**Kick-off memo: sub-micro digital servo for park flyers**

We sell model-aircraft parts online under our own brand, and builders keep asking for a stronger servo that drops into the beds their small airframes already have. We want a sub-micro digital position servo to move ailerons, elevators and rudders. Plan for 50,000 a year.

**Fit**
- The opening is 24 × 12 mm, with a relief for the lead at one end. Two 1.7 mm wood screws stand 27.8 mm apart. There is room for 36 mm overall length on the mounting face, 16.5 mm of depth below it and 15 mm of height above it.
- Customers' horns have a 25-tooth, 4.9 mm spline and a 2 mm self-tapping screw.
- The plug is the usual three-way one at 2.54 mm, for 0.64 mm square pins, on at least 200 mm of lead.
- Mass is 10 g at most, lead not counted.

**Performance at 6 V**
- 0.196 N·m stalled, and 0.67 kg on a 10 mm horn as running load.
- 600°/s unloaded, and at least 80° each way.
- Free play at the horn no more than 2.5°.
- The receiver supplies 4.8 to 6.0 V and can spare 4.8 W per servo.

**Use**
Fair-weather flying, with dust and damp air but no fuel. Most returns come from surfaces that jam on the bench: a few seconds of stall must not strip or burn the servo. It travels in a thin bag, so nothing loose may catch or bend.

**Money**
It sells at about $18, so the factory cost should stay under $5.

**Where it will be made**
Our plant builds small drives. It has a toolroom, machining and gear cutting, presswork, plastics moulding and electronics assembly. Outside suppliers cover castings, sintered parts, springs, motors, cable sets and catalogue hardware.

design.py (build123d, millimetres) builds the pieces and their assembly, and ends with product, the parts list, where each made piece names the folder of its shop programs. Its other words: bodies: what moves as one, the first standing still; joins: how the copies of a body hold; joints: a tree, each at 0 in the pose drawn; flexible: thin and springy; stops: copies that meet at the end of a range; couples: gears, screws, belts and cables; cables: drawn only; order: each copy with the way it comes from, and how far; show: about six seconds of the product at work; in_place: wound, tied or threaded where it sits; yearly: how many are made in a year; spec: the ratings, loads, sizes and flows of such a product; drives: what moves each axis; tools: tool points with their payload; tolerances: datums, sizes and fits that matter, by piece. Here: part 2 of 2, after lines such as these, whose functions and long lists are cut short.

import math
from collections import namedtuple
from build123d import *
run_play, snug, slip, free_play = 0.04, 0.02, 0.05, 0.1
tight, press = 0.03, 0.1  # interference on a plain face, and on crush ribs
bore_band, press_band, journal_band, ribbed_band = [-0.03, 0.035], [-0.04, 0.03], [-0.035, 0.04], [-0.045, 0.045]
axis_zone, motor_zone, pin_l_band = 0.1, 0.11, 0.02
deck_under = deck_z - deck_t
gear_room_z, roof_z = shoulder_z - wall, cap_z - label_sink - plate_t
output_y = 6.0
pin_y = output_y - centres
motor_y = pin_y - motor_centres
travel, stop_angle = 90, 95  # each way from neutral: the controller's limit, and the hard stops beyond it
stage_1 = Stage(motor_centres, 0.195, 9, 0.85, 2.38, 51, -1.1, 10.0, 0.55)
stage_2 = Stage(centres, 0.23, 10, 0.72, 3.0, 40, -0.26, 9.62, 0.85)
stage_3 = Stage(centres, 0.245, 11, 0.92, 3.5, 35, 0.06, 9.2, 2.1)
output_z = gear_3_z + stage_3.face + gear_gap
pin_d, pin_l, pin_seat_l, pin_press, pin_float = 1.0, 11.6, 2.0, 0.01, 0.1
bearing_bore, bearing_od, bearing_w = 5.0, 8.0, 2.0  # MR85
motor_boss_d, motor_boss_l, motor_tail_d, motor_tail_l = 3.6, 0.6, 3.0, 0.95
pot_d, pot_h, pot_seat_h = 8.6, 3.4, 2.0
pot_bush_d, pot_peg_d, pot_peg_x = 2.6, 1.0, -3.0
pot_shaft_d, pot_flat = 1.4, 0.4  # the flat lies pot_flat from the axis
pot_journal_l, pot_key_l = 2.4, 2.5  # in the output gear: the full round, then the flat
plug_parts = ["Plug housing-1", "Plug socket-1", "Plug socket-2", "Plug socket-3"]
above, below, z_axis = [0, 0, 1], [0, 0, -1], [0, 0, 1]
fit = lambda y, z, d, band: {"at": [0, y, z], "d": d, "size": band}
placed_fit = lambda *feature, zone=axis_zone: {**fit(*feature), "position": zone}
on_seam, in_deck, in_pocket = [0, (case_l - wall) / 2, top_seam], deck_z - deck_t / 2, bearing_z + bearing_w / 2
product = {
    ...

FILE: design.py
    "order": [
        {"put": ["Middle case-1"]},
        {"put": ["Potentiometer-1", "Potentiometer shaft-1"], "from": below, "travel": 20},
        {"put": ["Insulating pad-1"], "from": below, "travel": 12},
        {"group": "motor", "steps": [{"put": ["Motor-1", "Motor rotor-1"]}, {"put": ["Motor pinion-1"], "from": above, "travel": 4}]},
        {"put": ["@motor"], "from": below, "travel": 16},
        {"put": ["Control board-1"], "from": below, "travel": 6},
        {"put": plug_parts, "from": above, "travel": 10},  # the plug comes with the board, crimped to its soldered lead
        {"put": ["Gear pin-1"], "from": above, "travel": 7},  # the case stays upright until the top case is on
        {"group": "gear_1", "steps": [{"put": ["Gear 1 pinion-1"]}, {"put": ["Gear 1 wheel-1"], "from": below, "travel": 4}]},
        {"put": ["@gear_1"], "from": above, "travel": 12},  # bores, teeth and thrust faces get a silicone grease
        {"group": "gear_2", "steps": [{"put": ["Gear 2 pinion-1"]}, {"put": ["Gear 2 wheel-1"], "from": below, "travel": 4}]},
        {"put": ["@gear_2"], "from": above, "travel": 12},
        {"group": "gear_3", "steps": [{"put": ["Gear 3 pinion-1"]}, {"put": ["Gear 3 wheel-1"], "from": below, "travel": 4}]},
        {"put": ["@gear_3"], "from": above, "travel": 10},
        # The nylon is moulded round the rim; shown here as slid together, by the side that the mould leaves open
        {"group": "output_gear", "steps": [{"put": ["Output gear-1"]}, {"put": ["Output rim-1"], "from": below, "travel": 8}]},
        {"put": ["@output_gear"], "from": above, "travel": 9},  # pushed home on the shaft's end, its lug to the rear; the potentiometer is centred first
        {"group": "top", "steps": [{"put": ["Top case-1"]}, {"put": ["Bearing inner ring-1", "Bearing outer ring-1"], "from": below, "travel": 12}]},
        {"put": ["@top"], "from": above, "travel": 16},
        {"put": ["Bottom cover-1"], "from": below, "travel": 8},
        {"put": [f"Case screw-{k}" for k in (1, 2, 3, 4)], "from": below, "travel": 20},
        {"put": ["Label-1"], "from": above, "travel": 6},
        {"put": ["Rubber tie-1"], "in_place": "tied"},
    ],
    "show": [
        {"move": {"output": 60}, "seconds": 0.9},
        {"move": {"output": -60}, "seconds": 1.3},
        {"move": {"output": travel}, "seconds": 1.4},
        {"move": {"output": -travel}, "seconds": 1.6},
        {"move": {"output": 0}, "seconds": 0.9},
    ],
    # Both cases are measured from the upper seam and the seats of the two gear axes.
    "tolerances": {
        "Middle case": {"datums": [on_seam, [(pin_d - pin_press) / 2, pin_y, in_deck], [(pot_bush_d - tight) / 2, output_y, in_deck]],
                        "features": [placed_fit(pin_y, in_deck, pin_d - pin_press, bore_band),
                                     placed_fit(output_y, in_deck, pot_bush_d - tight, press_band),
                                     placed_fit(motor_y, in_deck, motor_boss_d - tight, press_band, zone=motor_zone),
                                     fit(output_y, deck_under - pot_seat_h / 2, pot_d + slip, ribbed_band)]},
        "Top case": {"datums": [on_seam, [(pin_d + snug) / 2, pin_y, roof_z], [(bearing_od + slip) / 2, output_y, in_pocket]],
                     "features": [placed_fit(pin_y, roof_z, pin_d + snug, bore_band), placed_fit(output_y, in_pocket, bearing_od + slip, ribbed_band)]},
        "Gear 1 pinion": {"features": [fit(0, stage_1.face, pin_d + run_play, bore_band)]},
        "Gear 2 pinion": {"features": [fit(0, stage_2.face, pot_shaft_d + run_play, bore_band)]},
        "Gear 3 pinion": {"features": [fit(0, stage_3.face, pin_d + run_play, bore_band)]},
        "Output gear": {"features": [fit(0, pot_journal_l / 2, pot_shaft_d + snug, bore_band),
                                     fit(0, pot_journal_l + pot_key_l / 2, pot_shaft_d - tight, press_band),
                                     fit(0, in_pocket - output_z, bearing_bore - snug, journal_band)]},
        "Gear pin": {"features": [{"at": [0, 0, pin_l], "place": pin_l_band}]},
    },
    "spec": {
        "grams": 9.1,
        "volts": 6,
        "watts": 4.8,
        "loads": [{"joint": "output", "newton_metres": 0.196}],
    },
}
